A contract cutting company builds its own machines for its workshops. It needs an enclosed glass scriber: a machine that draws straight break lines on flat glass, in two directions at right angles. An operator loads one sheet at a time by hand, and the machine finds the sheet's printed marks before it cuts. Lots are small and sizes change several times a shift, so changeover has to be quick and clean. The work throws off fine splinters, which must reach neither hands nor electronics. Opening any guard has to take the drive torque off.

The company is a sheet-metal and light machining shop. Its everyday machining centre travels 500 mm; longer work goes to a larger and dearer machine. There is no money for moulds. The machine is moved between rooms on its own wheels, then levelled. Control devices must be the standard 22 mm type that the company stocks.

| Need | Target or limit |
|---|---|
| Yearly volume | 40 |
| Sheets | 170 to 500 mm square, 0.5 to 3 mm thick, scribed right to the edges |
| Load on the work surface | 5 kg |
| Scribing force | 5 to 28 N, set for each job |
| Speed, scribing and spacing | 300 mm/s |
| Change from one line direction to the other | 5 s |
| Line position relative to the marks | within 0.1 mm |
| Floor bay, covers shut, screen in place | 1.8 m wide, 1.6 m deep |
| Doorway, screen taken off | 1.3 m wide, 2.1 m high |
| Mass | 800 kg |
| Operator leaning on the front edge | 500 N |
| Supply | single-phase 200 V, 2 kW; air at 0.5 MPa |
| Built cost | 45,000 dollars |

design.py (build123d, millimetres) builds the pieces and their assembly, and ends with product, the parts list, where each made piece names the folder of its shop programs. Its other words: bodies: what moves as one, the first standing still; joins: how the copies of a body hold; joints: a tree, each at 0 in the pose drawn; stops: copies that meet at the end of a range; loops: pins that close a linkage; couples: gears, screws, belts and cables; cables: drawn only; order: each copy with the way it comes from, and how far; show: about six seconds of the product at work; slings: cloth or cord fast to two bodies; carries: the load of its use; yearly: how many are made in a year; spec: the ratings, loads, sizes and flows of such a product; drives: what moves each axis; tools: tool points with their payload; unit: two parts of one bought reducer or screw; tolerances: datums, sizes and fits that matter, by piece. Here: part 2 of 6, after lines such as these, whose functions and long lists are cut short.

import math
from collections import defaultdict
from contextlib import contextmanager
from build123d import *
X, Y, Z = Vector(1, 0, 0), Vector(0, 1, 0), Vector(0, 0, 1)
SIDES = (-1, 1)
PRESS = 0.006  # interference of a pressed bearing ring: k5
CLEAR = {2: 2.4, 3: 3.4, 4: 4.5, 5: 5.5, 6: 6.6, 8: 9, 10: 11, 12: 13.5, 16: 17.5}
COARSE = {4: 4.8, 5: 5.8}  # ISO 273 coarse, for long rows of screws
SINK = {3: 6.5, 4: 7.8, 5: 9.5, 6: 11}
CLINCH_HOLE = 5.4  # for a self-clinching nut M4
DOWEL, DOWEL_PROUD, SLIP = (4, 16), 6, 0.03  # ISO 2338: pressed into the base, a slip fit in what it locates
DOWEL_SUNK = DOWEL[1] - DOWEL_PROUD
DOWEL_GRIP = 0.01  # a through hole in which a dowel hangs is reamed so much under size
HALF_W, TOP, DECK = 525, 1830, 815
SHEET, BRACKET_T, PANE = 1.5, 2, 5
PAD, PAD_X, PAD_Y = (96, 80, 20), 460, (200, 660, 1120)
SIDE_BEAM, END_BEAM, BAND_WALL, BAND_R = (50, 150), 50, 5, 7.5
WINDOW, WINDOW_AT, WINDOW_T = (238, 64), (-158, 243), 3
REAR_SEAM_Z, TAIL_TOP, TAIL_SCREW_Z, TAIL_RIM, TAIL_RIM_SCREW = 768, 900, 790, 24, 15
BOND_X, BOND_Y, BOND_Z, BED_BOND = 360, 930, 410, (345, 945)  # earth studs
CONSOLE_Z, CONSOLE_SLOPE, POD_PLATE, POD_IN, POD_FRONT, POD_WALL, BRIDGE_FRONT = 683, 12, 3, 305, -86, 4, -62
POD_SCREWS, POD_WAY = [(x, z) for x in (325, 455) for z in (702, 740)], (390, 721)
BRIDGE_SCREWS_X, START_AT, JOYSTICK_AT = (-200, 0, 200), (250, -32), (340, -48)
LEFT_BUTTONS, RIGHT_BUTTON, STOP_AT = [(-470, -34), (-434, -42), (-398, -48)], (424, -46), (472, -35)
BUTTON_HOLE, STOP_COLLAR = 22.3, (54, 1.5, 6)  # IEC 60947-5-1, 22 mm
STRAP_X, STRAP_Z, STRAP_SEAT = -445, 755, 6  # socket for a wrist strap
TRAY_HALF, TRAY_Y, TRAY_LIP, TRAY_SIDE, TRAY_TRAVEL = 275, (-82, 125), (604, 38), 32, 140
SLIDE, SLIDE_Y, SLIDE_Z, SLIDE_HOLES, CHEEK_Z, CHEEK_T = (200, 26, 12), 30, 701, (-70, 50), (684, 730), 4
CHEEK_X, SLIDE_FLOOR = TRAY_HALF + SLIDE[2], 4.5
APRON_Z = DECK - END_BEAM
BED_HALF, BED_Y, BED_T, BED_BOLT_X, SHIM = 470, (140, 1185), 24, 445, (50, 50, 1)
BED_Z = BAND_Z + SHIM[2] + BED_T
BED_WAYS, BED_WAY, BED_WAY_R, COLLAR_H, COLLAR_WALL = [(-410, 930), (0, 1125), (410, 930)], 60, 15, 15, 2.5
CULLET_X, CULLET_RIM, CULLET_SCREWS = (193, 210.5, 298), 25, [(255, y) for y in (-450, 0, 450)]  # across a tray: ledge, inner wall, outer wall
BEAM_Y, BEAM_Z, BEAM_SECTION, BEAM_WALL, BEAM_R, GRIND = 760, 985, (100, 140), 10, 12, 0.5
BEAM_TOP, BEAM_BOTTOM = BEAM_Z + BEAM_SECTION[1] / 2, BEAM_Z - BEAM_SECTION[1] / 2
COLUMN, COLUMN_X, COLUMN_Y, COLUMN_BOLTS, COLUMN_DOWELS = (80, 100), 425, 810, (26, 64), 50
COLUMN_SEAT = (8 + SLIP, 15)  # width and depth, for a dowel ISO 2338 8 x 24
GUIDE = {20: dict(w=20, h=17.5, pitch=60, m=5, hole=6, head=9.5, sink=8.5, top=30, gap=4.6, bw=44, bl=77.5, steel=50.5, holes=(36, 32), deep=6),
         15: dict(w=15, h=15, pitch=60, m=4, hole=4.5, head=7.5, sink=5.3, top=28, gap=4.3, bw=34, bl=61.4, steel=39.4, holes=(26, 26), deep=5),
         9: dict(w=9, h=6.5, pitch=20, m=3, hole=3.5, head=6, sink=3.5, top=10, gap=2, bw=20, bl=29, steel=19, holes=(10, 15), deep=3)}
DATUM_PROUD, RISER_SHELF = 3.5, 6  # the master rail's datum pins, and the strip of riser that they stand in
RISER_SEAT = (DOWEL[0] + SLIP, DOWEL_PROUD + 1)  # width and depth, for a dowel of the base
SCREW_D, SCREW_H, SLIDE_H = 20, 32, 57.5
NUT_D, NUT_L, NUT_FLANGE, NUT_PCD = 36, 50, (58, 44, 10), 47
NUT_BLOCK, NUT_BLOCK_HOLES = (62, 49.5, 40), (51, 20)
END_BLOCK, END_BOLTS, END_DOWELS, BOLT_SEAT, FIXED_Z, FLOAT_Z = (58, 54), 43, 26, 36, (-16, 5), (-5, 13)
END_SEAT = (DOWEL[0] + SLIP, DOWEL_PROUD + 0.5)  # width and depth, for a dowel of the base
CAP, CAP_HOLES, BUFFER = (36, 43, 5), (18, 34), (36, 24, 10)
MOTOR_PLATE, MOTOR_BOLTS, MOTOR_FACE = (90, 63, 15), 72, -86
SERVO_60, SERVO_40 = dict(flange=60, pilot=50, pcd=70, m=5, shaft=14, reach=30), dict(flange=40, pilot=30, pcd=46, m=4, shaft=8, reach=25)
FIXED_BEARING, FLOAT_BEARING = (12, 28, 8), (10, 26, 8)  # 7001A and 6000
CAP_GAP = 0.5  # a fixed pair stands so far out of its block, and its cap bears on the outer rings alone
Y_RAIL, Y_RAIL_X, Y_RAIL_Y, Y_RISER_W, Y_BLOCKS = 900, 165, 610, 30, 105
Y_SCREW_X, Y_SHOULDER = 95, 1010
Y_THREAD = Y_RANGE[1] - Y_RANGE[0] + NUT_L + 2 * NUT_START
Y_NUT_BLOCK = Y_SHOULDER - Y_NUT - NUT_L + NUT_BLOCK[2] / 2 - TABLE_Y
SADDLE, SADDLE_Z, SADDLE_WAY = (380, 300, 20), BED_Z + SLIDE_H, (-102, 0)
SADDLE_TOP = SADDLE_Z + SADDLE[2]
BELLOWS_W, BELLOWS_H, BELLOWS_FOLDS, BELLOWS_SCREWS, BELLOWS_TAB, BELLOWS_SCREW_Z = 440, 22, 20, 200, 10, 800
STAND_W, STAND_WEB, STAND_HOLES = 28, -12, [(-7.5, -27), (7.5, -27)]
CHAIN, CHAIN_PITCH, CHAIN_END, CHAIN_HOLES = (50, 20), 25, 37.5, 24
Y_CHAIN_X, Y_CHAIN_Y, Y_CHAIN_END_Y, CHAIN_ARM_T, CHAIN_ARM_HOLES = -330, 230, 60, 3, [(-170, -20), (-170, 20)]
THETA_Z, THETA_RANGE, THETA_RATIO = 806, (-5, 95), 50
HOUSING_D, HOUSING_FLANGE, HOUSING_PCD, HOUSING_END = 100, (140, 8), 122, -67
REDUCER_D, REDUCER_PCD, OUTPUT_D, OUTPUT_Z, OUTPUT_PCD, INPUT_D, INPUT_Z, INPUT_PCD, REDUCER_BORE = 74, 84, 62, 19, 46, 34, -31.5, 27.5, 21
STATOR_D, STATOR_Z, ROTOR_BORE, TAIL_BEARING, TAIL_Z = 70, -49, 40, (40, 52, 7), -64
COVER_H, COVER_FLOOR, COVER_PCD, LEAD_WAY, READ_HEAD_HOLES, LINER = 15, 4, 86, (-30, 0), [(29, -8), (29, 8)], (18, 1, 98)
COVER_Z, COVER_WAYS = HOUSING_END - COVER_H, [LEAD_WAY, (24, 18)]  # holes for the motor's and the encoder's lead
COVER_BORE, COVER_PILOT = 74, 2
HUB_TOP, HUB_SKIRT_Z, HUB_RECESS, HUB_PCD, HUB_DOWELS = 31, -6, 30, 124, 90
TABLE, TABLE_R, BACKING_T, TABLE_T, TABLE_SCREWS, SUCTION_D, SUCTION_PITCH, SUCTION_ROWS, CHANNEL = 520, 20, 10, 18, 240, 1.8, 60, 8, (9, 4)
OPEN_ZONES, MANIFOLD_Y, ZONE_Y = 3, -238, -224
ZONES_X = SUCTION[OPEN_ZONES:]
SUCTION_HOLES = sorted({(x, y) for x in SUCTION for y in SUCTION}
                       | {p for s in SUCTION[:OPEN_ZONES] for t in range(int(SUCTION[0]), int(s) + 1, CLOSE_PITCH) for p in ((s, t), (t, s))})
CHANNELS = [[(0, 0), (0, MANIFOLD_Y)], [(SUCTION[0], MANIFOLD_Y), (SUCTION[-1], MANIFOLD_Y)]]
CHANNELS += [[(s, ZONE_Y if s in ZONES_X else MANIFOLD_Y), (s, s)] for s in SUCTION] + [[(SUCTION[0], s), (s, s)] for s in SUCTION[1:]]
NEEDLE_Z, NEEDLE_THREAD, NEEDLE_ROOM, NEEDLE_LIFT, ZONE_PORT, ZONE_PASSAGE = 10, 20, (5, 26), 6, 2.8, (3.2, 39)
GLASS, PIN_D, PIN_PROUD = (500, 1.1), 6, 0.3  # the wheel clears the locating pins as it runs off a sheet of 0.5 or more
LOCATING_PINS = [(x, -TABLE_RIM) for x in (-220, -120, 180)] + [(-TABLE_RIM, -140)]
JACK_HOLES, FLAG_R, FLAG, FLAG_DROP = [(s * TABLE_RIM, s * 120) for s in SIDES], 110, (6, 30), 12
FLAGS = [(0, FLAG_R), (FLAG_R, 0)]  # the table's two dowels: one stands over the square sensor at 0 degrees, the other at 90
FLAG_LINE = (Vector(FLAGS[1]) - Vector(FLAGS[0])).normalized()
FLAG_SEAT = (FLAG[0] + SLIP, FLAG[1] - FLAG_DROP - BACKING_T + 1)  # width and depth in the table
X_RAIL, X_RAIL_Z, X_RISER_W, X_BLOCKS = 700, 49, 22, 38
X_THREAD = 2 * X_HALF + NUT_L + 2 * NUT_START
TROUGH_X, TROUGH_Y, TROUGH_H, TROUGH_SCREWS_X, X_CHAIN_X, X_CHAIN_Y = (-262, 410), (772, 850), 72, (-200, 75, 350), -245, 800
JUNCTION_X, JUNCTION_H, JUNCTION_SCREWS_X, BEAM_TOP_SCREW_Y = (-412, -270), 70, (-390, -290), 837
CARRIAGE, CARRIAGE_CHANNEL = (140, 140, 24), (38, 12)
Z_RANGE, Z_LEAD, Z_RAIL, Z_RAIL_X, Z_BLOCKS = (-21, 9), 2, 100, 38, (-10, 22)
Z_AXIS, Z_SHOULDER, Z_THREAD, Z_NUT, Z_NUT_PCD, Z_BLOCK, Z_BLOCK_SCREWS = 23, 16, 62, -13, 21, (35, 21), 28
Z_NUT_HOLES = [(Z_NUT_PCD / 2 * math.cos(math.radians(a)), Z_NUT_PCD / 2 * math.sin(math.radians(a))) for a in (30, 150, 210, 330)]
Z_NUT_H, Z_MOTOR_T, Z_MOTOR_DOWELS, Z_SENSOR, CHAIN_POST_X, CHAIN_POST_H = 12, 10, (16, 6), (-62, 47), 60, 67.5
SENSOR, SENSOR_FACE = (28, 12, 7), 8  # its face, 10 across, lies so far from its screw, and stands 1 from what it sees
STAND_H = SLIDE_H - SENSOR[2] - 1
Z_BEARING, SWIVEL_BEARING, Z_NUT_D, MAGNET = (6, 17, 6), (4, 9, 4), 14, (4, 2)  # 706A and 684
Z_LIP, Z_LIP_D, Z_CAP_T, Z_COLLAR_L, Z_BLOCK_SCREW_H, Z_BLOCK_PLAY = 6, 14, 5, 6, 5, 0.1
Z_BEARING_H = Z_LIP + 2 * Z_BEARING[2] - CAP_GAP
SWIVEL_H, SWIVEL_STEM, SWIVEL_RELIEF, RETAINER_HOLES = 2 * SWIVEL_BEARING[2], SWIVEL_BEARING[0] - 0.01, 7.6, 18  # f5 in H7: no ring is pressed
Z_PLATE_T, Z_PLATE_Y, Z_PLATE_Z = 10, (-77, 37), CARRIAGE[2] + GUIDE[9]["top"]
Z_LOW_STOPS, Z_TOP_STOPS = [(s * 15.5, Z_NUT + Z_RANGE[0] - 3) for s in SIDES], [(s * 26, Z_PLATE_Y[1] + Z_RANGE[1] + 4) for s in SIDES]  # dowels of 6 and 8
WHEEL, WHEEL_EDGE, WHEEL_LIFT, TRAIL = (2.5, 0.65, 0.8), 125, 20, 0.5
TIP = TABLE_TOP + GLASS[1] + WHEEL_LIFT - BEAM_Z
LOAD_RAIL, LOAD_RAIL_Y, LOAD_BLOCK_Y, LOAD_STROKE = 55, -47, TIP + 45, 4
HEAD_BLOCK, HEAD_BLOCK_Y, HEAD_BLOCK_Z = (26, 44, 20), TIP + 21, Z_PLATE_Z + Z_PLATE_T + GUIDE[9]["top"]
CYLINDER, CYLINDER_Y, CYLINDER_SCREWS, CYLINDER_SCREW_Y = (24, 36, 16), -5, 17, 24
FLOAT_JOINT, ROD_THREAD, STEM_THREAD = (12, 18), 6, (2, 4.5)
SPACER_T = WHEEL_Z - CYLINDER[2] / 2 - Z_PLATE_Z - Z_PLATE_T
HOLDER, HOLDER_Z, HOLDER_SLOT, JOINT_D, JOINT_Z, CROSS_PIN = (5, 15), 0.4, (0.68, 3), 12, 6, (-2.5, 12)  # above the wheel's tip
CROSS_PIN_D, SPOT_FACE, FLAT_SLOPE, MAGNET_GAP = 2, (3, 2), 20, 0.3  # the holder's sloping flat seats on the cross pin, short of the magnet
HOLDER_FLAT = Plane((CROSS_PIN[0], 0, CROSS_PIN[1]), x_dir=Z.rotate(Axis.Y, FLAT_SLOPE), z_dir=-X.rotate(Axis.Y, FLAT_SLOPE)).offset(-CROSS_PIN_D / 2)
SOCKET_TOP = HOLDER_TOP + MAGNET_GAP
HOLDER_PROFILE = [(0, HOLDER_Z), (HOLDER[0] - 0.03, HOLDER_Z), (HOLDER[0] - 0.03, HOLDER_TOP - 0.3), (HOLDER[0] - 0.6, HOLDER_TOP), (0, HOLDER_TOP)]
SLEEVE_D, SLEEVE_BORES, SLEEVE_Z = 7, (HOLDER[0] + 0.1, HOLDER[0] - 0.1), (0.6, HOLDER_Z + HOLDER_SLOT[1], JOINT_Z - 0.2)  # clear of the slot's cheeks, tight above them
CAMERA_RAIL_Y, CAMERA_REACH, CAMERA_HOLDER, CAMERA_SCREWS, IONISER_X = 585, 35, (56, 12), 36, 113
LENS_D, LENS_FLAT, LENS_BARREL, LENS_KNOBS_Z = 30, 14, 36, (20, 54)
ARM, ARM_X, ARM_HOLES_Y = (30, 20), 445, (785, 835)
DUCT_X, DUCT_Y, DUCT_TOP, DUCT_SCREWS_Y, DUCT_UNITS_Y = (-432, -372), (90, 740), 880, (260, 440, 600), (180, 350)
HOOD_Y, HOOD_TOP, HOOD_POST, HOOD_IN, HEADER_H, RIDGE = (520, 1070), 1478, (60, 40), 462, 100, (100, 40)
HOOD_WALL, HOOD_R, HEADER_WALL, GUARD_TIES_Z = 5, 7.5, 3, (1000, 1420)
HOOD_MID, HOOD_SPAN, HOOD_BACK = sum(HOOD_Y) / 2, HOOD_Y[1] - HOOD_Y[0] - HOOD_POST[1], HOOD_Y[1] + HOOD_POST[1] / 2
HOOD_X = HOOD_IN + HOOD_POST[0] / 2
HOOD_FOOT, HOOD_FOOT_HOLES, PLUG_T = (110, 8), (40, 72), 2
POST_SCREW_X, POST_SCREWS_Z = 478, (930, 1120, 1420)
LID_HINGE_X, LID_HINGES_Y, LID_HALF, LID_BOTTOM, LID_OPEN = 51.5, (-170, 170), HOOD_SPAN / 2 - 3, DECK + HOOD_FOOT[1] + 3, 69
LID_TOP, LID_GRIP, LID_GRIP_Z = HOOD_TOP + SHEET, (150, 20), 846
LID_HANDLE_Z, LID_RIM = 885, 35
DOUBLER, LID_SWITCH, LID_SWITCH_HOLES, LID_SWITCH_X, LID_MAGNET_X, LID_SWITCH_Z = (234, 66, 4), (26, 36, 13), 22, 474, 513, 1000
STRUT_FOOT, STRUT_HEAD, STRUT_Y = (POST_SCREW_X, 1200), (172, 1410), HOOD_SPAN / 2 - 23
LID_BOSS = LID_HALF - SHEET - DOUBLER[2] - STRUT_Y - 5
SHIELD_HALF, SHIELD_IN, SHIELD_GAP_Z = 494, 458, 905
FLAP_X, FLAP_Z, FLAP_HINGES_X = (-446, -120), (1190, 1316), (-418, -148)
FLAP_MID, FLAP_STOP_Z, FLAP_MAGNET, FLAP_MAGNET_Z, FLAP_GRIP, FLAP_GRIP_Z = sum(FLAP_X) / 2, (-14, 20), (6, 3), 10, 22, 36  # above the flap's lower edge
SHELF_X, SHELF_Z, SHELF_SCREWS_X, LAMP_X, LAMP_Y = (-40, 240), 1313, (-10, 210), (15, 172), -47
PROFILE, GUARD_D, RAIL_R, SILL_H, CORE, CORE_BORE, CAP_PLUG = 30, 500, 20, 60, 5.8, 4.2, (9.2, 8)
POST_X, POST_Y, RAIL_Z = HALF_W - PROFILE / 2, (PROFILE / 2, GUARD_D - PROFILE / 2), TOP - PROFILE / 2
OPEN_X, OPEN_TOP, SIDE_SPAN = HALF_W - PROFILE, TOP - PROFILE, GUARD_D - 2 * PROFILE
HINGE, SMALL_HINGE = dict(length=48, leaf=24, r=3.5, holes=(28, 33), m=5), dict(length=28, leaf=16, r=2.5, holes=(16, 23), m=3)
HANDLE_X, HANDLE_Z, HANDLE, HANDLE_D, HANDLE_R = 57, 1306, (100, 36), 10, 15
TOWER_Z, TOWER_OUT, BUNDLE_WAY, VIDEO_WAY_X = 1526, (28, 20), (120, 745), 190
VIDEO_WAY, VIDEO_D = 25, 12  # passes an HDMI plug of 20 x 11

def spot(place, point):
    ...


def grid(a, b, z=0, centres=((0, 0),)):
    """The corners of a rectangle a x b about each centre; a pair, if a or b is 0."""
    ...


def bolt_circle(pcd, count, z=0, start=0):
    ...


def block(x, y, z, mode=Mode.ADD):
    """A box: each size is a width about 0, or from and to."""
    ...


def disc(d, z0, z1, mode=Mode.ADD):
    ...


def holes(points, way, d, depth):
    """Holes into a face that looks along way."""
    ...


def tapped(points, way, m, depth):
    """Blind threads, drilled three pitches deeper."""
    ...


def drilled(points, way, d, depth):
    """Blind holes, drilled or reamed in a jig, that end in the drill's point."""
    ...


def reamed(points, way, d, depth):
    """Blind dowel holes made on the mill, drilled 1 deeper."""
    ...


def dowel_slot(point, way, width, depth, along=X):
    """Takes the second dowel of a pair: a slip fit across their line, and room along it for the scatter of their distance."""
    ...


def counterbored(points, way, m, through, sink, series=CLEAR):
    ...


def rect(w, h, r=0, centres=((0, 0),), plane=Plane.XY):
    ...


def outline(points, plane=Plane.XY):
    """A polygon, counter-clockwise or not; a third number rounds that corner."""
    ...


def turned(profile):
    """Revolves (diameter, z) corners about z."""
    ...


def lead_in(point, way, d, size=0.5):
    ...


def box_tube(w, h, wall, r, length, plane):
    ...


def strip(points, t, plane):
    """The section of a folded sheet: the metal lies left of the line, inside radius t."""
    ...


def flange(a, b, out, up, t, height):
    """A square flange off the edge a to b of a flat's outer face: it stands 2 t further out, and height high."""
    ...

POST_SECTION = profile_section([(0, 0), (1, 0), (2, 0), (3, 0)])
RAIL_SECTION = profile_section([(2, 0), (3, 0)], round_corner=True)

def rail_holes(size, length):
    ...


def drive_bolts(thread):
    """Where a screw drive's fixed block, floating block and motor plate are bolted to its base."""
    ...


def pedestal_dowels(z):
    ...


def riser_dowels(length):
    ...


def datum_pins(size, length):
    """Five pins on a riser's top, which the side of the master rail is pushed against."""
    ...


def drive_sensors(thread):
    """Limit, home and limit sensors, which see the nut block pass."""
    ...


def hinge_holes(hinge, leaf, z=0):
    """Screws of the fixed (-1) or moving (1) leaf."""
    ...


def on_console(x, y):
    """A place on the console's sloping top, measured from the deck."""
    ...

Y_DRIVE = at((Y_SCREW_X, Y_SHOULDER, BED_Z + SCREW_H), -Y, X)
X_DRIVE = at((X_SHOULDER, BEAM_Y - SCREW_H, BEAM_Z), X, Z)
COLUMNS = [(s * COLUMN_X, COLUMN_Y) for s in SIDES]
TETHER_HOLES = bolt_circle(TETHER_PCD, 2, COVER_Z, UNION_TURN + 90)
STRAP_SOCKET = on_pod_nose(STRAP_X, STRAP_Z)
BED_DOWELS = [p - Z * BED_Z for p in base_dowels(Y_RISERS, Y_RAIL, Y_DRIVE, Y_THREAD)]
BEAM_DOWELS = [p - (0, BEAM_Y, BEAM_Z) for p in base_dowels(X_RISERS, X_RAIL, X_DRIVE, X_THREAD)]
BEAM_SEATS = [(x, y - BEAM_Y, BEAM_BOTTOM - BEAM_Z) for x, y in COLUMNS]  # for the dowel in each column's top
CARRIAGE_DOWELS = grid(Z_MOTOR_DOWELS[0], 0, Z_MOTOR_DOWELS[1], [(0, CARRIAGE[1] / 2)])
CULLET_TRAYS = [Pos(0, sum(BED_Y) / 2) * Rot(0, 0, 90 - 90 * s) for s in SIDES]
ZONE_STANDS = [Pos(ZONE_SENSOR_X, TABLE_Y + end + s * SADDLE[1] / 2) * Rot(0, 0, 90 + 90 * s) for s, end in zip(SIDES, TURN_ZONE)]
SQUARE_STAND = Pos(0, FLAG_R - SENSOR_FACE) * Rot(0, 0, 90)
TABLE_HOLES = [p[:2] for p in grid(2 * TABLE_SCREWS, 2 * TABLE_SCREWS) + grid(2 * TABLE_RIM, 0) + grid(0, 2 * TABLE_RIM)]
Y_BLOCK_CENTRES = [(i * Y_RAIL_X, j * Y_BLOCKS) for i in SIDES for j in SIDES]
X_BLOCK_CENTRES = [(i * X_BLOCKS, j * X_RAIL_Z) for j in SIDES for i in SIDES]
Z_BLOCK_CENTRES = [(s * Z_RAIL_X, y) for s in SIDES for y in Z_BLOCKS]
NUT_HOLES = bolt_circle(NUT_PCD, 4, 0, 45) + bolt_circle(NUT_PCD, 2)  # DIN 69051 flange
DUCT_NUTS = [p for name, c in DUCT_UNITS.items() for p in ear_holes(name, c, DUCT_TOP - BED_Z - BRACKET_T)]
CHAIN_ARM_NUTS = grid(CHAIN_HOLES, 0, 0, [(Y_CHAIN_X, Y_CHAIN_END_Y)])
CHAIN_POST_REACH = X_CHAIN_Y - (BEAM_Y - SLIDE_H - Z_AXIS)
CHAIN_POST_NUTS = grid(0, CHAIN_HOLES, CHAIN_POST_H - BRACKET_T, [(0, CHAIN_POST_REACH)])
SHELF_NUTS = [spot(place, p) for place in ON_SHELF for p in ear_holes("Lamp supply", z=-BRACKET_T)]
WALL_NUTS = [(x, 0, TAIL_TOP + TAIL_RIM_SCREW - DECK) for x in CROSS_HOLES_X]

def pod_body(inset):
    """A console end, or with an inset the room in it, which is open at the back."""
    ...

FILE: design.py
def pod(side, controls):
    with BuildPart() as shell:
        add(pod_body(0))
        add(pod_body(POD_WALL), mode=Mode.SUBTRACT)
        for x, z in POD_SCREWS:  # a rib from the floor carries each pair of inserts
            block((x - 7, x + 7), (-POD_PLATE - 22, -POD_PLATE), (CONSOLE_Z - DECK + 1, z - DECK + 7))
        holes([(x, -POD_PLATE, z - DECK) for x, z in POD_SCREWS], Y, 6, 11)
        holes([(POD_IN, -30, 774 - DECK)], -X, 12, POD_WALL)
        if side < 0:
            mirror(about=Plane.YZ, mode=Mode.REPLACE)
            with Locations(STRAP_SOCKET):
                disc(18, -STRAP_SEAT, -1)
                disc(8.4, -STRAP_SEAT, 1, Mode.SUBTRACT)
        with Locations(*[on_console(*c) for c in [(side * JOYSTICK_AT[0], JOYSTICK_AT[1]), *controls]]):
            Cylinder(BUTTON_HOLE / 2 + 0.1, 2 * POD_WALL + 1, mode=Mode.SUBTRACT)
    return shell.part


def make_left_pod():
    return pod(-1, LEFT_BUTTONS)


def make_right_pod():
    return pod(1, [RIGHT_BUTTON, STOP_AT])


def make_console_bridge():
    under = -END_BEAM - 2 * SHEET
    top = [(y, on_console(0, y).position.Z) for y in (-POD_PLATE - 1, BRIDGE_FRONT)]
    with BuildPart() as bridge:
        extrude(strip([*top, (BRIDGE_FRONT, under), (BRIDGE_FRONT + 16, under)], SHEET, Plane.YZ), POD_IN - 0.5, both=True)
        with Locations(*[on_console(s * START_AT[0], START_AT[1]) for s in SIDES]):
            Cylinder(BUTTON_HOLE / 2, 4 * SHEET, mode=Mode.SUBTRACT)
    return bridge.part


def make_console_floor():
    half = [(POD_IN - 0.5, BRIDGE_FRONT + 4), (POD_IN - 0.5, -POD_PLATE - 1), (CHEEK_X - 1, -POD_PLATE - 1), (CHEEK_X - 1, 32)]
    with BuildPart() as floor:
        extrude(outline(half + [(-x, y) for x, y in half[::-1]]), -SHEET)
        holes([(x, END_BEAM / 2 - 5, 0) for x in BRIDGE_SCREWS_X], Z, CLEAR[6], SHEET)
    return floor.part


def make_keyboard_tray():
    half, (front, back) = TRAY_HALF - 2 * SHEET, TRAY_Y
    with BuildPart() as tray:
        extrude(strip([(front, TRAY_LIP[1]), (front, 0), (back, 0), (back, 16)], SHEET, Plane.YZ), half, both=True)
        block(TRAY_LIP[0], (front, front + SHEET), (2 * SHEET + 1, TRAY_LIP[1]))
        for s in SIDES:
            flange((s * half, front + 8, 0), (s * half, back - 8, 0), s * X, Z, SHEET, TRAY_SIDE)
            holes([(s * TRAY_HALF, SLIDE_Y + y, SLIDE_Z - CONSOLE_Z) for y in SLIDE_HOLES], s * X, CLEAR[4], SHEET)
    return tray.part


# ---------------------------------------------------------------- bed, bridge and screw drives

def make_bed():
    on_bed = lambda points: [(spot(Y_DRIVE, p).X, spot(Y_DRIVE, p).Y, 0) for p in points]
    with BuildPart() as bed:
        extrude(rect(2 * BED_HALF, BED_Y[1] - BED_Y[0], 15, [(0, sum(BED_Y) / 2)]), -BED_T)
        extrude(rect(BED_WAY, BED_WAY, BED_WAY_R, BED_WAYS), -BED_T, mode=Mode.SUBTRACT)
        holes([(s * BED_BOLT_X, y, 0) for s in SIDES for y in PAD_Y], Z, CLEAR[12], BED_T)
        holes(grid(*COLUMN_BOLTS, 0, COLUMNS), Z, CLEAR[10], BED_T)
        holes(grid(COLUMN_DOWELS, 0, 0, COLUMNS), Z, 8, BED_T)
        tapped([(s * Y_RAIL_X, Y_RAIL_Y + y, 0) for s in SIDES for y in rail_holes(20, Y_RAIL)], Z, 5, 11)
        tapped(on_bed(drive_bolts(Y_THREAD)), Z, 6, 12)
        tapped(on_bed(drive_sensors(Y_THREAD)), Z, 3, 7)
        drilled(BED_DOWELS, Z, DOWEL[0], DOWEL_SUNK)
        tapped(grid(CHAIN_HOLES, 0, 0, [(Y_CHAIN_X, Y_CHAIN_Y)]), Z, 4, 9)
        tapped([spot(tray, p) for tray in CULLET_TRAYS for p in CULLET_SCREWS] + [spot(stand, p) for stand in ZONE_STANDS for p in STAND_HOLES], Z, 4, 9)
        tapped([(DUCT_X[0] + 20, y, 0) for y in DUCT_SCREWS_Y] + [BED_BOND], Z, 5, 11)
    return bed.part


def make_cable_collar():
    """Stands round an opening of the bed: it keeps splinters out, and the cables off the cut edge."""
    section = lambda grow: rect(BED_WAY + 2 * grow, BED_WAY + 2 * grow, BED_WAY_R + grow)
    with BuildPart() as collar:
        extrude(section(-0.3), -BED_T - 2)
        extrude(section(COLLAR_WALL), COLLAR_H)
        extrude(section(-0.3 - COLLAR_WALL), BED_T + 2, both=True, mode=Mode.SUBTRACT)
        fillet(collar.edges().group_by(Axis.Z)[-1], 2)
    return collar.part


def make_cullet_tray():
    """Lies under the sheet's edge. Its inner wall closes the side of the Y ways, and its ledge carries the bellows."""
    (ledge, inner, outer), top = CULLET_X, APRON_Z - BED_Z - SHEET
    half = (BED_Y[1] - BED_Y[0]) / 2 - 2 * SHEET
    with BuildPart() as tray:
        extrude(strip([(ledge, top), (inner, top), (inner, 0), (outer, 0), (outer, CULLET_RIM)], SHEET, Plane.XZ), half, both=True)
        block((ledge, inner - SHEET - 1), BED_Y[1] - BED_Y[0], (top, top + SHEET))
        for s in SIDES:
            flange((inner + 4, s * half, 0), (outer - 4, s * half, 0), s * Y, Z, SHEET, CULLET_RIM)
        holes(CULLET_SCREWS, -Z, CLEAR[4], SHEET)
    return tray.part


def make_sensor_stand():
    top = STAND_H - BRACKET_T
    with BuildPart() as stand:
        extrude(strip([(STAND_HOLES[0][1] - 7, 0), (STAND_WEB, 0), (STAND_WEB, top), (SENSOR[1] / 2 + 1, top)], BRACKET_T, Plane.YZ), STAND_W / 2, both=True)
        holes(STAND_HOLES, -Z, CLEAR[4], BRACKET_T)
        holes([(0, 0, STAND_H)], Z, 3, BRACKET_T)
    return stand.part


def riser(size, length, width):
    """A ground bar under a rail, through which the rail's screws pass."""
    height, edge = SLIDE_H - GUIDE[size]["top"], -GUIDE[size]["w"] / 2 - RISER_SHELF
    first, second = riser_dowels(length)
    with BuildPart() as bar:
        block(length, (edge, edge + width), (0, height))
        drilled([first], -Z, *RISER_SEAT)
        dowel_slot(second, -Z, *RISER_SEAT)
        drilled(datum_pins(size, length), Z, DOWEL[0], DOWEL[1] - DATUM_PROUD)
        holes([(x, 0, height) for x in rail_holes(size, length)], Z, COARSE[GUIDE[size]["m"]], height)
    return bar.part


def make_y_riser():
    return riser(20, Y_RAIL, Y_RISER_W)


def make_x_riser():
    return riser(15, X_RAIL, X_RISER_W)


def make_column():
    height = BEAM_BOTTOM - BED_Z
    first, second = grid(COLUMN_DOWELS, 0)
    with BuildPart() as column:
        extrude(rect(*COLUMN), height)
        tapped(grid(*COLUMN_BOLTS), -Z, 10, 20)
        tapped(grid(0, COLUMN_DOWELS, height), Z, 10, 20)
        drilled([(0, 0, height)], Z, 8, 24 - BEAM_WALL)
        drilled([first], -Z, *COLUMN_SEAT)
        dowel_slot(second, -Z, *COLUMN_SEAT)
    return column.part


def make_beam():
    origin, (deep, high) = Vector(0, BEAM_Y, BEAM_Z), BEAM_SECTION
    bolts = [(s * COLUMN_X, COLUMN_Y - BEAM_Y) for s in SIDES]
    with BuildPart() as beam:
        box_tube(deep, high, BEAM_WALL, BEAM_R, 2 * BED_HALF, Plane((0, deep / 2 - GRIND, 0), x_dir=Y, z_dir=X))
        block(2 * BED_HALF, (-GRIND, 0), high, Mode.SUBTRACT)
        holes([(x, 0, s * X_RAIL_Z) for s in SIDES for x in rail_holes(15, X_RAIL)], -Y, 4, BEAM_WALL)
        holes([spot(X_DRIVE, p) - origin for p in drive_bolts(X_THREAD)], -Y, 6, BEAM_WALL)
        holes([spot(X_DRIVE, p) - origin for p in drive_sensors(X_THREAD)], -Y, 3, BEAM_WALL)
        holes(grid(0, COLUMN_DOWELS, -high / 2, bolts), -Z, CLEAR[10], BEAM_WALL)
        holes(BEAM_SEATS[:1], -Z, COLUMN_SEAT[0], BEAM_WALL)
        dowel_slot(BEAM_SEATS[1], -Z, COLUMN_SEAT[0], BEAM_WALL)
        holes(BEAM_DOWELS, -Y, DOWEL[0], BEAM_WALL)
        holes(grid(0, COLUMN_DOWELS, high / 2, bolts), Z, 18, BEAM_WALL)  # the way in for the column screws
        holes([(s * ARM_X, y - BEAM_Y, high / 2) for s in SIDES for y in ARM_HOLES_Y], Z, 6, BEAM_WALL)
        holes([(x, BEAM_TOP_SCREW_Y - BEAM_Y, high / 2) for x in TROUGH_SCREWS_X + JUNCTION_SCREWS_X], Z, 4, BEAM_WALL)
        holes(grid(0, CHAIN_HOLES, high / 2, [(X_CHAIN_X, X_CHAIN_Y - BEAM_Y)]), Z, 4, BEAM_WALL)
    return beam.part


def pedestal(width, height, z, bolts):
    """A block that stands on a drive's base, across the screw."""
    block(width, (-SCREW_H, height - SCREW_H), z)
    counterbored([(s * bolts / 2, height - SCREW_H, sum(z) / 2) for s in SIDES], Y, 6, height, height - BOLT_SEAT)
    first, second = pedestal_dowels(z)
    reamed([first], -Y, *END_SEAT)
    dowel_slot(second, -Y, *END_SEAT)


def make_fixed_block():
    mouth = FIXED_Z[0] + CAP_GAP
    with BuildPart() as housing:
        pedestal(*END_BLOCK, FIXED_Z, END_BOLTS)
        split(bisect_by=Plane.XY.offset(mouth))
        disc(24, *FIXED_Z, Mode.SUBTRACT)
        disc(FIXED_BEARING[1], mouth, 0, Mode.SUBTRACT)  # H7 for two angular contact bearings 7001A, face to face
        lead_in((0, 0, mouth), -Z, FIXED_BEARING[1])
        tapped(grid(*CAP_HOLES, mouth), -Z, 4, 10)
    return housing.part


def make_floating_block():
    with BuildPart() as housing:
        pedestal(*END_BLOCK, FLOAT_Z, END_BOLTS)
        disc(FLOAT_BEARING[1], *FLOAT_Z, Mode.SUBTRACT)  # H7 for a bearing 6000
        lead_in((0, 0, FLOAT_Z[0]), -Z, FLOAT_BEARING[1])
    return housing.part


def make_motor_plate():
    with BuildPart() as plate:
        pedestal(*MOTOR_PLATE[:2], (0, MOTOR_PLATE[2]), MOTOR_BOLTS)
        disc(SERVO_60["pilot"], 0, MOTOR_PLATE[2], Mode.SUBTRACT)  # 60 mm servo flange
        lead_in((0, 0, 0), -Z, SERVO_60["pilot"])
        holes(bolt_circle(SERVO_60["pcd"], 4, 0, 45), -Z, 5, MOTOR_PLATE[2])
    return plate.part


def make_nut_block():
    w, h, length = NUT_BLOCK
    top = SLIDE_H - SCREW_H
    with BuildPart() as housing:
        block(w, (top - h, top), (0, length))
        disc(NUT_D, 0, length, Mode.SUBTRACT)
        lead_in((0, 0, 0), -Z, NUT_D)
        tapped(NUT_HOLES, -Z, 6, 13)
        tapped([(x, top, length / 2 + z) for x, z, _ in grid(*NUT_BLOCK_HOLES)], Y, 5, 12)
    return housing.part


def make_bearing_cap():
    with BuildPart() as cap:
        extrude(rect(*CAP[:2], 3), CAP[2])
        disc(24, 0, CAP[2], Mode.SUBTRACT)
        holes(grid(*CAP_HOLES), -Z, CLEAR[4], CAP[2])
    return cap.part


def ring(outer, inner, length):
    with BuildPart() as sleeve:
        turned([(inner, 0), (outer, 0), (outer, length), (inner, length)])
    return sleeve.part


def make_screw_collar():
    return ring(17, 12.1, 7)


def make_z_collar():
    return ring(8, 6.1, Z_COLLAR_L)


def make_buffer():
    return ring(*BUFFER)


def make_saddle():
    t = SADDLE[2]
    with BuildPart() as saddle:
        extrude(rect(*SADDLE[:2], 10), t)
        disc(HOUSING_D, 0, t, Mode.SUBTRACT)
        lead_in((0, 0, t), Z, HOUSING_D)
        extrude(rect(36, 56, 12, [SADDLE_WAY]), t, mode=Mode.SUBTRACT)
        counterbored(grid(*GUIDE[20]["holes"][::-1], t, Y_BLOCK_CENTRES), Z, 5, t, 9)
        counterbored(grid(*NUT_BLOCK_HOLES, t, [(Y_SCREW_X, Y_NUT_BLOCK)]), Z, 5, t, 9)
        tapped(bolt_circle(HOUSING_PCD, 6, t) + [(*p, t) for p in CHAIN_ARM_HOLES], Z, 5, 11)
        tapped(grid(BELLOWS_SCREWS, SADDLE[1] - 2 * BELLOWS_TAB, t) + [spot(SQUARE_STAND, (*p, t)) for p in STAND_HOLES], Z, 4, 9)
    return saddle.part


def make_chain_arm():
    x0, x1, y1 = Y_CHAIN_X - CHAIN[0] / 2, Y_CHAIN_X + CHAIN[0] / 2, Y_CHAIN_END_Y + 20
    with BuildPart() as arm:
        extrude(outline([(-155, -32, 5), (-155, 32, 5), (x1, 32, 10), (x1, y1, 5), (x0, y1, 5), (x0, -32, 20)]), CHAIN_ARM_T)
        holes([(*p, 0) for p in CHAIN_ARM_HOLES], -Z, CLEAR[5], CHAIN_ARM_T)
        holes(CHAIN_ARM_NUTS, -Z, CLINCH_HOLE, CHAIN_ARM_T)
    return arm.part


def make_service_duct():
    w, h = DUCT_X[1] - DUCT_X[0], DUCT_TOP - BED_Z
    with BuildPart() as duct:
        extrude(strip([(w, h - 36), (w, h), (0, h), (0, 0), (32, 0)], BRACKET_T, Plane.XZ.offset(-DUCT_Y[1])), DUCT_Y[1] - DUCT_Y[0])
        block((0, w), (DUCT_Y[0], BED_Y[0] + 10), (0, APRON_Z + 5 - BED_Z), Mode.SUBTRACT)  # it stands out over the apron
        extrude(rect(26, 12, 3, [(y, h - 20) for y in range(DUCT_Y[0] + 25, DUCT_Y[1], 50)], Plane.YZ.offset(w)), -BRACKET_T, mode=Mode.SUBTRACT)
        holes([(20, y, 0) for y in DUCT_SCREWS_Y], -Z, CLEAR[5], BRACKET_T)
        holes([(20, y, h) for y in DUCT_SCREWS_Y], Z, 20, BRACKET_T)  # ways for the driver; two then take hoses
        holes(DUCT_NUTS, -Z, CLINCH_HOLE, BRACKET_T)
    return duct.part

def make_chain_trough():
    with BuildPart() as trough:
        extrude(strip([(TROUGH_Y[0] - BEAM_Y, 0), (TROUGH_Y[1] - BEAM_Y, 0), (TROUGH_Y[1] - BEAM_Y, TROUGH_H)], SHEET, Plane.YZ.offset(TROUGH_X[0])), TROUGH_X[1] - TROUGH_X[0])
        holes([(x, BEAM_TOP_SCREW_Y - BEAM_Y, 0) for x in TROUGH_SCREWS_X] + grid(0, CHAIN_HOLES, 0, [(X_CHAIN_X, X_CHAIN_Y - BEAM_Y)]), -Z, CLEAR[4], SHEET)
    return trough.part


def make_junction_cover():
    with BuildPart() as cover:
        extrude(strip([(62, JUNCTION_H), (6, JUNCTION_H), (6, 0), (86, 0)], SHEET, Plane.YZ.offset(JUNCTION_X[0])), JUNCTION_X[1] - JUNCTION_X[0])
        holes([(x, BEAM_TOP_SCREW_Y - BEAM_Y, 0) for x in JUNCTION_SCREWS_X], -Z, CLEAR[4], SHEET)
    return cover.part


# ---------------------------------------------------------------- theta drive and table

def make_theta_housing():
    seat = SADDLE_TOP - THETA_Z
    d, t = HOUSING_FLANGE
    spigot, pilot, end = HOUSING_D - 0.04, COVER_BORE - SLIP, HOUSING_END - COVER_PILOT
    with BuildPart() as housing:
        turned([(49, end), (pilot - 1, end), (pilot, end + 0.5), (pilot, HOUSING_END),
                (spigot - 2, HOUSING_END), (spigot, HOUSING_END + 1), (spigot, seat), (d, seat), (d, seat + t), (HOUSING_D, seat + t), (HOUSING_D, 0),
                (REDUCER_D + 1, 0), (REDUCER_D, -0.5), (REDUCER_D, -27), (STATOR_D + 1, -27), (STATOR_D, -27.5), (STATOR_D, STATOR_Z), (67, STATOR_Z), (67, TAIL_Z + 7),
                (TAIL_BEARING[1] + 1, TAIL_Z + 7), (TAIL_BEARING[1], TAIL_Z + 6.5), (TAIL_BEARING[1], TAIL_Z), (49, TAIL_Z)])  # H7 for a bearing 6808, whose outer ring floats
        tapped(bolt_circle(REDUCER_PCD, 12), Z, 3, 10)
        holes(bolt_circle(HOUSING_PCD, 6, seat + t), Z, CLEAR[5], t)
        tapped(bolt_circle(COVER_PCD, 4, HOUSING_END, 45), -Z, 4, 9)
        holes([(*LEAD_WAY, end)], -Z, 5.5, TAIL_Z + 7 - end)
    return housing.part


def make_rotor_shaft():
    top, web, shoulder, end = INPUT_Z + 3, INPUT_Z - 4.5, STATOR_Z + 11, HOUSING_END - 7
    with BuildPart() as shaft:
        turned([(INPUT_D, end), (ROTOR_BORE - 1, end), (ROTOR_BORE + PRESS, end + 0.5), (ROTOR_BORE + PRESS, shoulder), (44, shoulder), (44, top), (INPUT_D + 1, top),
                (INPUT_D, top - 0.5), (INPUT_D, INPUT_Z), (REDUCER_BORE, INPUT_Z), (REDUCER_BORE, web), (INPUT_D, web)])
        holes(bolt_circle(INPUT_PCD, 6, INPUT_Z), Z, CLEAR[3], INPUT_Z - web)
    return shaft.part


def make_theta_cover():
    floor = COVER_Z + COVER_FLOOR
    with BuildPart() as cover:
        turned([(LINER[0] + 0.1, COVER_Z), (97, COVER_Z), (99, COVER_Z + 1), (99, HOUSING_END), (COVER_BORE, HOUSING_END), (COVER_BORE, floor), (LINER[0] + 0.1, floor)])
        counterbored(bolt_circle(COVER_PCD, 4, COVER_Z, 45), -Z, 4, COVER_H, 5.5)
        holes([(*p, COVER_Z) for p in COVER_WAYS], -Z, 8, COVER_FLOOR)
        holes([(*p, COVER_Z) for p in READ_HEAD_HOLES], -Z, 2, COVER_FLOOR)
        holes(TETHER_HOLES, -Z, 3, COVER_FLOOR)
    return cover.part


def make_hose_liner():
    return ring(LINER[0], LINER[0] - 2 * LINER[1], LINER[2])


def make_table_hub():
    under = OUTPUT_Z - 2
    with BuildPart() as hub:  # the skirt runs 1 mm clear of the housing, as a labyrinth
        turned([(10, OUTPUT_Z + 2), (HUB_RECESS, OUTPUT_Z + 2), (HUB_RECESS, OUTPUT_Z), (OUTPUT_D, OUTPUT_Z), (OUTPUT_D, under + 0.5), (OUTPUT_D + 1, under), (HOUSING_D + 2, under),
                (HOUSING_D + 2, HUB_SKIRT_Z), (HOUSING_D + 10, HUB_SKIRT_Z), (HOUSING_D + 10, under), (140, under), (140, HUB_TOP), (18, HUB_TOP), (18, HUB_TOP - 1.5), (10, HUB_TOP - 1.5)])
        counterbored(bolt_circle(OUTPUT_PCD, 8, HUB_TOP), Z, 4, HUB_TOP - OUTPUT_Z, 5)
        holes(bolt_circle(HUB_PCD, 4, HUB_TOP, 45), Z, 6, HUB_TOP - under)
        holes(grid(HUB_DOWELS, 0, HUB_TOP), Z, DOWEL[0] - DOWEL_GRIP, HUB_TOP - under)
    return hub.part


def make_backing_plate():
    first, second = grid(HUB_DOWELS, 0, BACKING_T)
    with BuildPart() as plate:
        extrude(rect(TABLE, TABLE, TABLE_R), BACKING_T)
        holes([(0, 0, BACKING_T)], Z, CHANNEL[0], BACKING_T)
        counterbored(bolt_circle(HUB_PCD, 4, BACKING_T, 45), Z, 6, BACKING_T, 6.5)
        holes([(*p, BACKING_T) for p in TABLE_HOLES], Z, 5, BACKING_T)
        holes([first], Z, DOWEL[0] + SLIP, BACKING_T)
        dowel_slot(second, Z, DOWEL[0] + SLIP, BACKING_T)
        holes(FLAGS, -Z, FLAG[0] - DOWEL_GRIP, BACKING_T)
    return plate.part


def make_vacuum_table():
    with BuildPart() as table:
        extrude(rect(TABLE, TABLE, TABLE_R), TABLE_T)
        with BuildSketch():
            for a, b in CHANNELS:
                SlotCenterPoint((Vector(a) + Vector(b)) / 2, b, CHANNEL[0])
        extrude(amount=CHANNEL[1], mode=Mode.SUBTRACT)
        holes([(*p, TABLE_T) for p in SUCTION_HOLES], Z, SUCTION_D, TABLE_T)
        counterbored([(*p, TABLE_T) for p in TABLE_HOLES], Z, 5, TABLE_T, 7, COARSE)
        holes(LOCATING_PINS, -Z, PIN_D, TABLE_T)
        holes(JACK_HOLES, -Z, 5, TABLE_T)  # two of its own screws lift it off here
        drilled(FLAGS[:1], -Z, *FLAG_SEAT)
        dowel_slot(FLAGS[1], -Z, *FLAG_SEAT, FLAG_LINE)
        needles = [(x, -TABLE / 2, NEEDLE_Z) for x in ZONES_X]
        holes(needles, -Y, 6, NEEDLE_THREAD)
        drilled(needles, -Y, *NEEDLE_ROOM)
        drilled(needles, -Y, *ZONE_PASSAGE)
        holes([(x, y, CHANNEL[1]) for x in ZONES_X for y in (MANIFOLD_Y, ZONE_Y)], -Z, ZONE_PORT, NEEDLE_Z - CHANNEL[1])
    return table.part


def make_locating_pin():
    """It stands on the backing plate, which sets its height; its top edge is left square."""
    d, length = PIN_D + 0.06, TABLE_T + PIN_PROUD
    with BuildPart() as pin:
        turned([(0, 0), (d - 1, 0), (d, 0.5), (d, length), (0, length)])
    return pin.part


# ---------------------------------------------------------------- head

def make_carriage():
    w, h, t = CARRIAGE
    floor = t - CARRIAGE_CHANNEL[1]
    with BuildPart() as plate:
        extrude(rect(w, h, 3), t)
        block(CARRIAGE_CHANNEL[0], h, (floor, t), Mode.SUBTRACT)
        counterbored(grid(*GUIDE[15]["holes"], t, X_BLOCK_CENTRES), Z, 4, t, 12)
        counterbored(grid(*NUT_BLOCK_HOLES[::-1], floor), Z, 5, floor, 5.5)
        tapped([(s * Z_RAIL_X, y, t) for s in SIDES for y in rail_holes(9, Z_RAIL)] + [(*Z_SENSOR, t)], Z, 3, 7)
        holes(grid(Z_BLOCK_SCREWS, 0, floor, [(0, Z_SHOULDER - Z_LIP + Z_BLOCK_SCREW_H)]), Z, 3, floor)
        holes([(*p, t) for p in Z_TOP_STOPS], Z, 8, t)
        holes([(*p, floor) for p in Z_LOW_STOPS], Z, 6, floor)
        tapped(grid(2 * Z_RAIL_X, 0, t / 2, [(0, h / 2)]), Y, 4, 9)
        reamed(CARRIAGE_DOWELS, Y, DOWEL[0], DOWEL_SUNK)
    return plate.part


def make_sensor_pad():
    with BuildPart() as pad:
        extrude(rect(*SENSOR[:2], 1), BRACKET_T)
        disc(CLEAR[3], 0, BRACKET_T, Mode.SUBTRACT)
    return pad.part


def make_z_bearing_block():
    back = Z_AXIS - CARRIAGE[2] + CARRIAGE_CHANNEL[1]
    with BuildPart() as housing:
        block(CARRIAGE_CHANNEL[0] - Z_BLOCK_PLAY, (back - Z_BLOCK[1], back), (0, Z_BEARING_H))  # the carriage's channel locates it
        disc(Z_LIP_D, 0, Z_BEARING_H, Mode.SUBTRACT)
        disc(Z_BEARING[1], Z_LIP, Z_BEARING_H, Mode.SUBTRACT)  # H7 for two angular contact bearings 706A, face to face
        lead_in((0, 0, Z_BEARING_H), Z, Z_BEARING[1], 0.3)
        tapped(grid(Z_BLOCK_SCREWS, 0, Z_BEARING_H), Z, 3, 6)
        counterbored(grid(Z_BLOCK_SCREWS, 0, Z_BLOCK_SCREW_H, [(0, back - Z_BLOCK[1])]), -Y, 3, Z_BLOCK[1], 11)
    return housing.part


def make_z_bearing_cap():
    with BuildPart() as cap:
        extrude(rect(CARRIAGE_CHANNEL[0] - 0.5, Z_BLOCK[1] - 1, 2), Z_CAP_T)
        disc(Z_LIP_D, 0, Z_CAP_T, Mode.SUBTRACT)
        holes(grid(Z_BLOCK_SCREWS, 0), -Z, CLEAR[3], Z_CAP_T)
    return cap.part


def make_z_nut_block():
    front = Z_AXIS - Z_PLATE_Z
    with BuildPart() as housing:
        block(Z_BLOCK[0], (front, front + Z_BLOCK[1]), (0, Z_NUT_H))
        disc(Z_NUT_D, 0, Z_NUT_H, Mode.SUBTRACT)
        lead_in((0, 0, 0), -Z, Z_NUT_D, 0.3)
        holes([(*p, 0) for p in Z_NUT_HOLES], -Z, 3, Z_NUT_H)
        tapped(grid(Z_BLOCK_SCREWS, 0, Z_NUT_H / 2, [(0, front)]), -Y, 3, 8)
    return housing.part


def make_z_motor_plate():
    t = Z_MOTOR_T
    with BuildPart() as plate:
        extrude(rect(120, 2 * Z_AXIS, 3, [(15, 0)]), t)
        disc(SERVO_40["pilot"], 0, t, Mode.SUBTRACT)  # 40 mm servo flange
        lead_in((0, 0, t), Z, SERVO_40["pilot"])
        holes(bolt_circle(SERVO_40["pcd"], 4, t, 45) + grid(0, 20, t, [(CHAIN_POST_X, 0)]), Z, 4, t)
        counterbored(grid(2 * Z_RAIL_X, 0, t, [(0, Z_AXIS - CARRIAGE[2] / 2)]), Z, 4, t, 5)
        holes(grid(Z_MOTOR_DOWELS[0], 0, t, [(0, Z_AXIS - Z_MOTOR_DOWELS[1])]), Z, DOWEL[0] + SLIP, t)
    return plate.part


def make_chain_post():
    with BuildPart() as post:
        extrude(strip([(-20, 0), (45, 0), (45, CHAIN_POST_H - BRACKET_T), (CHAIN_POST_REACH + CHAIN[0] / 2, CHAIN_POST_H - BRACKET_T)], BRACKET_T, Plane.YZ), 14, both=True)
        holes(grid(0, 20), -Z, CLEAR[4], BRACKET_T)
        holes(CHAIN_POST_NUTS, -Z, CLINCH_HOLE, BRACKET_T)
    return post.part


def make_z_plate():
    t, (low, high) = Z_PLATE_T, Z_PLATE_Y
    half = [(18, low, 3), (18, -28, 8), (52, -28, 3), (52, 14, 8), (68, 24, 3), (68, high, 3)]
    with BuildPart() as plate:
        extrude(outline(half + [(-x, y, r) for x, y, r in half[::-1]]), t)
        counterbored(grid(*GUIDE[9]["holes"][::-1], t, Z_BLOCK_CENTRES) + grid(Z_BLOCK_SCREWS, 0, t, [(0, Z_NUT + Z_NUT_H / 2)]), Z, 3, t, 4.5)
        holes([(0, LOAD_RAIL_Y + y, t) for y in rail_holes(9, LOAD_RAIL)] + grid(CYLINDER_SCREWS, 0, t, [(0, CYLINDER_Y + CYLINDER_SCREW_Y)]), Z, 3, t)
    return plate.part


def make_cylinder_spacer():
    with BuildPart() as spacer:
        extrude(rect(CYLINDER[0] + 2, 18, 2), SPACER_T)
        holes(grid(CYLINDER_SCREWS, 0, SPACER_T), Z, CLEAR[3], SPACER_T)
    return spacer.part


def make_head_block():
    w, h, t = HEAD_BLOCK
    with BuildPart() as body:
        extrude(rect(w, h, 2, [(0, h / 2)]), t)
        counterbored(grid(*GUIDE[9]["holes"][::-1], t, [(0, LOAD_BLOCK_Y - HEAD_BLOCK_Y)]), Z, 3, t, 10.5)
        holes([(0, 0, t / 2)], -Y, SWIVEL_BEARING[1], SWIVEL_H)  # H7 for two bearings 684
        holes([(0, 0, t / 2)], -Y, SWIVEL_RELIEF, SWIVEL_H + 4)
        lead_in((0, 0, t / 2), -Y, SWIVEL_BEARING[1], 0.3)
        tapped(grid(RETAINER_HOLES, 0, t / 2), -Y, 2, 6)
        tapped([(0, h, t / 2)], Y, 4, 8)
    return body.part


def make_swivel_retainer():
    with BuildPart() as plate:
        extrude(rect(HEAD_BLOCK[0] - 2, 14, 2), SHEET)
        disc(SWIVEL_RELIEF, 0, SHEET, Mode.SUBTRACT)
        holes(grid(RETAINER_HOLES, 0), -Z, CLEAR[2], SHEET)
    return plate.part


def make_holder_joint():
    socket, seat = SOCKET_TOP, HEAD_BLOCK_Y - TIP
    neck, end = seat - SHEET - 0.5, seat + SWIVEL_H - 0.2  # the stem ends short, so that its screw clamps the inner rings
    with BuildPart() as joint:
        turned([(0, JOINT_Z), (JOINT_D - 1, JOINT_Z), (JOINT_D, JOINT_Z + 0.5), (JOINT_D, neck), (5.4, neck), (5.4, seat),
                (SWIVEL_STEM, seat), (SWIVEL_STEM, end - 0.3), (SWIVEL_STEM - 0.4, end), (0, end)])
        tapped([(0, 0, end)], Z, *STEM_THREAD)
        disc(HOLDER[0], JOINT_Z, socket, Mode.SUBTRACT)
        disc(MAGNET[0] + 0.1, socket, socket + MAGNET[1], Mode.SUBTRACT)  # the magnet's seat
        lead_in((0, 0, JOINT_Z), -Z, HOLDER[0], 0.3)
        mouth = [(CROSS_PIN[0], -JOINT_D / 2, CROSS_PIN[1])]
        holes(mouth, -Y, *SPOT_FACE)
        holes(mouth, -Y, CROSS_PIN_D, JOINT_D)
    return joint.part


def make_wheel_holder():
    with BuildPart() as holder:
        turned(HOLDER_PROFILE)
        block(HOLDER[0], HOLDER_SLOT[0], (HOLDER_Z, HOLDER_Z + HOLDER_SLOT[1]), Mode.SUBTRACT)
        split(bisect_by=HOLDER_FLAT, keep=Keep.BOTTOM)
        holes([(TRAIL, HOLDER[0] / 2, WHEEL[0] / 2)], Y, WHEEL[2], HOLDER[0])
    return holder.part


def make_pin_sleeve():
    """Covers both ends of the wheel's pin, which lies dry in its holes; it is pulled off to change the wheel."""
    (clear, tight), (low, step, high) = SLEEVE_BORES, SLEEVE_Z
    with BuildPart() as sleeve:
        turned([(clear, low), (SLEEVE_D, low), (SLEEVE_D, high), (tight, high), (tight, step), (clear, step)])
    return sleeve.part


# ---------------------------------------------------------------- cameras

def profile(section, length, bores=((0, 0),)):
    """A guard profile along x, with its core bores."""
    extrude(outline(section, Plane.YZ), length / 2, both=True)
    holes([(length / 2, *b) for b in bores], X, CORE_BORE, length)


def make_camera_rail():
    with BuildPart() as rail:
        profile(POST_SECTION, 2 * ARM_X + ARM[0])
    return rail.part


def make_camera_arm():
    with BuildPart() as arm:
        block(ARM[0], (-PROFILE / 2, ARM_HOLES_Y[1] + 15 - CAMERA_RAIL_Y), (0, ARM[1]))
        counterbored([(0, 0, ARM[1])], Z, 5, ARM[1], 8)
        counterbored([(0, y - CAMERA_RAIL_Y, ARM[1]) for y in ARM_HOLES_Y], Z, 6, ARM[1], 8)
    return arm.part


def make_camera_holder():
    w, t = CAMERA_HOLDER
    front = -CAMERA_REACH - LENS_D / 2 - 8
    with BuildPart() as holder:
        extrude(outline([(w / 2, PROFILE / 2, 3), (-w / 2, PROFILE / 2, 3), (-w / 2, front, 16), (w / 2, front, 16)]), t)
        holes([(0, -CAMERA_REACH, t)], Z, LENS_D, t)
        lead_in((0, -CAMERA_REACH, t), Z, LENS_D)
        holes(grid(CAMERA_SCREWS, 0, t), Z, CLEAR[5], t)
        holes([(0, front, t / 2)], -Y, 4, 10)
    return holder.part


# ---------------------------------------------------------------- hood

def make_hood_post():
    foot = DECK + HOOD_FOOT[1]
    length = HOOD_TOP - PLUG_T - foot
    with BuildPart() as post:
        box_tube(*HOOD_POST, HOOD_WALL, HOOD_R, length, Plane.XY.offset(length / 2))
        for s in SIDES:
            holes([(POST_SCREW_X - HOOD_X, s * HOOD_POST[1] / 2, z - foot) for z in POST_SCREWS_Z], s * Y, 5, HOOD_WALL)
            holes([(POST_X - HOOD_X, s * HOOD_POST[1] / 2, z - foot) for z in GUARD_TIES_Z], s * Y, 5, HOOD_WALL)
            holes([(LID_SWITCH_X - HOOD_X, s * HOOD_POST[1] / 2, LID_SWITCH_Z + k * LID_SWITCH_HOLES / 2 - foot) for k in SIDES], s * Y, 4, HOOD_WALL)
            holes([(STRUT_FOOT[0] - HOOD_X, s * HOOD_POST[1] / 2, STRUT_FOOT[1] - foot)], s * Y, CLEAR[6], HOOD_WALL)  # finds the boss for welding
    return post.part


def make_hood_foot():
    length, t = HOOD_FOOT
    with BuildPart() as foot:
        extrude(rect(HOOD_POST[0], length, 4, [(0, (length - HOOD_POST[1]) / 2)]), t)
        holes([(0, y, t) for y in HOOD_FOOT_HOLES], Z, 5.8, t)  # coarse clearance for M5
    return foot.part


def make_hood_header():
    with BuildPart() as header:
        box_tube(HOOD_POST[1], HEADER_H, HEADER_WALL, 2 * HEADER_WALL, 2 * HOOD_IN, Plane.YZ)
        holes([(VIDEO_WAY_X, 0, HEADER_H / 2)], Z, VIDEO_WAY, HEADER_H)
    return header.part


def make_hood_ridge():
    with BuildPart() as ridge:
        box_tube(*RIDGE, HOOD_WALL, HOOD_R, HOOD_SPAN, Plane.XZ)
        holes(grid(2 * LID_HINGE_X - HINGE["holes"][1], HINGE["holes"][0], RIDGE[1] / 2, [(0, y) for y in LID_HINGES_Y]), Z, 5, HOOD_WALL)
    return ridge.part


def make_hood_lid():
    """A rim, folded down beside the ridge, stiffens the edge that the hinges hold."""
    half, low, edge = LID_HALF - 2 * SHEET, LID_BOTTOM - LID_TOP, LID_HINGE_X + 1.5
    with BuildPart() as lid:
        extrude(strip([(HALF_W - 22, low), (HALF_W, low), (HALF_W, 0), (edge, 0), (edge, -LID_RIM)], SHEET, Plane.XZ), half, both=True)
        for s in SIDES:
            flange((LID_HINGE_X + 10, s * half, 0), (HALF_W - 30, s * half, 0), s * Y, -Z, SHEET, 88)
            flange((HALF_W, s * half, -8), (HALF_W, s * half, low + 8), s * Y, -X, SHEET, 22)
            holes([(STRUT_HEAD[0], s * LID_HALF, STRUT_HEAD[1] - LID_TOP)], s * Y, CLEAR[6], SHEET)
            holes([(LID_MAGNET_X, s * LID_HALF, LID_SWITCH_Z + k * LID_SWITCH_HOLES / 2 - LID_TOP) for k in SIDES], s * Y, CLINCH_HOLE, SHEET)
        extrude(rect(*LID_GRIP, 8, [(0, LID_GRIP_Z - LID_TOP)], Plane.YZ.offset(HALF_W)), -SHEET, mode=Mode.SUBTRACT)
        holes(grid(0, HANDLE[0], LID_HANDLE_Z - LID_TOP, [(HALF_W, 0)]), X, CLEAR[5], SHEET)
        holes(grid(0, HINGE["holes"][0], 0, [(LID_HINGE_X + HINGE["holes"][1] / 2, y) for y in LID_HINGES_Y]), Z, CLEAR[5], SHEET)
    return lid.part


def make_post_boss():
    return ring(16, 6, HOOD_SPAN / 2 - STRUT_Y - 5)


def make_lid_doubler():
    """Carries a gas spring's boss. It is welded to the lid's end flange, and at one end to the rim."""
    w, h, t = DOUBLER
    with BuildPart() as plate:
        extrude(rect(w, h, 5, [(0, h / 2 - 12)]), t)
        disc(CLEAR[6], 0, t, Mode.SUBTRACT)
    return plate.part


def make_lid_boss():
    return ring(16, 6, LID_BOSS)


def make_hood_wall():
    with BuildPart() as wall:
        block(2 * (HOOD_IN + HOOD_POST[0]), (0, SHEET), (1, HOOD_TOP - DECK))
        block(2 * SHIELD_IN, (0, SHEET), (0, TAIL_TOP - 5 - DECK), Mode.SUBTRACT)  # the table passes under it
        holes([(s * POST_SCREW_X, 0, z - DECK) for s in SIDES for z in POST_SCREWS_Z] + [(x, 0, SHELF_Z - 16 - DECK) for x in SHELF_SCREWS_X], -Y, CLEAR[5], SHEET)
        holes(WALL_NUTS, -Y, CLINCH_HOLE, SHEET)
    return wall.part


def make_lamp_shelf():
    with BuildPart() as shelf:
        extrude(strip([(0, -26), (0, 0), (-90, 0)], BRACKET_T, Plane.YZ.offset(SHELF_X[0])), SHELF_X[1] - SHELF_X[0])
        holes([(x, 0, -16) for x in SHELF_SCREWS_X], Y, CLEAR[5], BRACKET_T)
        holes(SHELF_NUTS, -Z, CLINCH_HOLE, BRACKET_T)
    return shelf.part


def make_jamb():
    with BuildPart() as jamb:
        block((SHIELD_IN - POST_SCREW_X, SHIELD_HALF - POST_SCREW_X), BRACKET_T, (1, HOOD_TOP - DECK))
        holes([(0, BRACKET_T / 2, z - DECK) for z in POST_SCREWS_Z], Y, CLEAR[5], BRACKET_T)
    return jamb.part


def flap_holes(leaf):
    return [(x + dx, 0, FLAP_Z[1] + 1 - dy - DECK) for x in FLAP_HINGES_X for dx, dy, _ in hinge_holes(SMALL_HINGE, leaf)]


def make_shield():
    half = [(SHIELD_IN, SHIELD_GAP_Z - DECK, 10), (SHIELD_IN, 1), (SHIELD_HALF, 1), (SHIELD_HALF, HOOD_TOP - DECK)]
    with BuildPart() as shield:
        extrude(outline(half + [(-p[0], *p[1:]) for p in half[::-1]], Plane.XZ), -PANE)
        extrude(rect(FLAP_X[1] - FLAP_X[0] + 4, FLAP_Z[1] - FLAP_Z[0] + 4, 5, [(sum(FLAP_X) / 2, sum(FLAP_Z) / 2 - DECK)], Plane.XZ), -PANE, mode=Mode.SUBTRACT)
        holes([(s * POST_SCREW_X, 0, z - DECK) for s in SIDES for z in POST_SCREWS_Z], -Y, 7, PANE)
        holes(flap_holes(-1), -Y, CLEAR[3], PANE)
    return shield.part


def make_shield_flap():
    with BuildPart() as flap:
        extrude(rect(FLAP_X[1] - FLAP_X[0], FLAP_Z[1] - FLAP_Z[0], 3, [(sum(FLAP_X) / 2, sum(FLAP_Z) / 2 - DECK)], Plane.XZ), -PANE)
        holes(flap_holes(1), -Y, CLEAR[3], PANE)
        holes([(FLAP_MID, 0, FLAP_Z[0] + FLAP_GRIP_Z - DECK)], -Y, FLAP_GRIP, PANE)  # for a finger
        holes([(FLAP_MID, 0, FLAP_Z[0] + FLAP_MAGNET_Z - DECK)], -Y, FLAP_MAGNET[0] + 0.2, PANE)
    return flap.part


def make_flap_stop():
    with BuildPart() as stop:
        extrude(rect(FLAP_X[1] - FLAP_X[0], FLAP_STOP_Z[1] - FLAP_STOP_Z[0], 2, [(0, sum(FLAP_STOP_Z) / 2)]), WINDOW_T)
        holes([(0, FLAP_MAGNET_Z)], -Z, FLAP_MAGNET[0] + 0.2, WINDOW_T)
    return stop.part


# ---------------------------------------------------------------- guard

def end_threads(length, bores=((0, 0),)):
    for s in SIDES:
        holes([(s * length / 2, *b) for b in bores], s * X, 5, 14)


def slot_bolts(points, way, through):
    """Screws whose heads sit on a slot's floor."""
    holes(points, way, CLEAR[5], through)
    holes(points, way, SINK[5], 4)


def guard_post(ties):
    length = OPEN_TOP - DECK
    with BuildPart() as post:
        profile(POST_SECTION, length)
        holes([(length / 2, 0, 0)], X, 5, 14)
        for s in SIDES:
            slot_bolts([(PROFILE / 2 - length / 2, s * PROFILE / 2, 0)], s * Y, PROFILE)
            slot_bolts([(SILL_H - PROFILE / 2 - length / 2, 0, s * PROFILE / 2)], s * Z, PROFILE)
        for z in ties:
            slot_bolts([(z - DECK - length / 2, PROFILE / 2, 0)], Y, PROFILE)
    return post.part


def make_guard_post():
    return guard_post(())


def make_rear_guard_post():
    return guard_post(GUARD_TIES_Z)


def top_rail(length):
    with BuildPart() as rail:
        profile(RAIL_SECTION, length)
        end_threads(length)
    return rail.part


def make_long_rail():
    return top_rail(2 * OPEN_X)
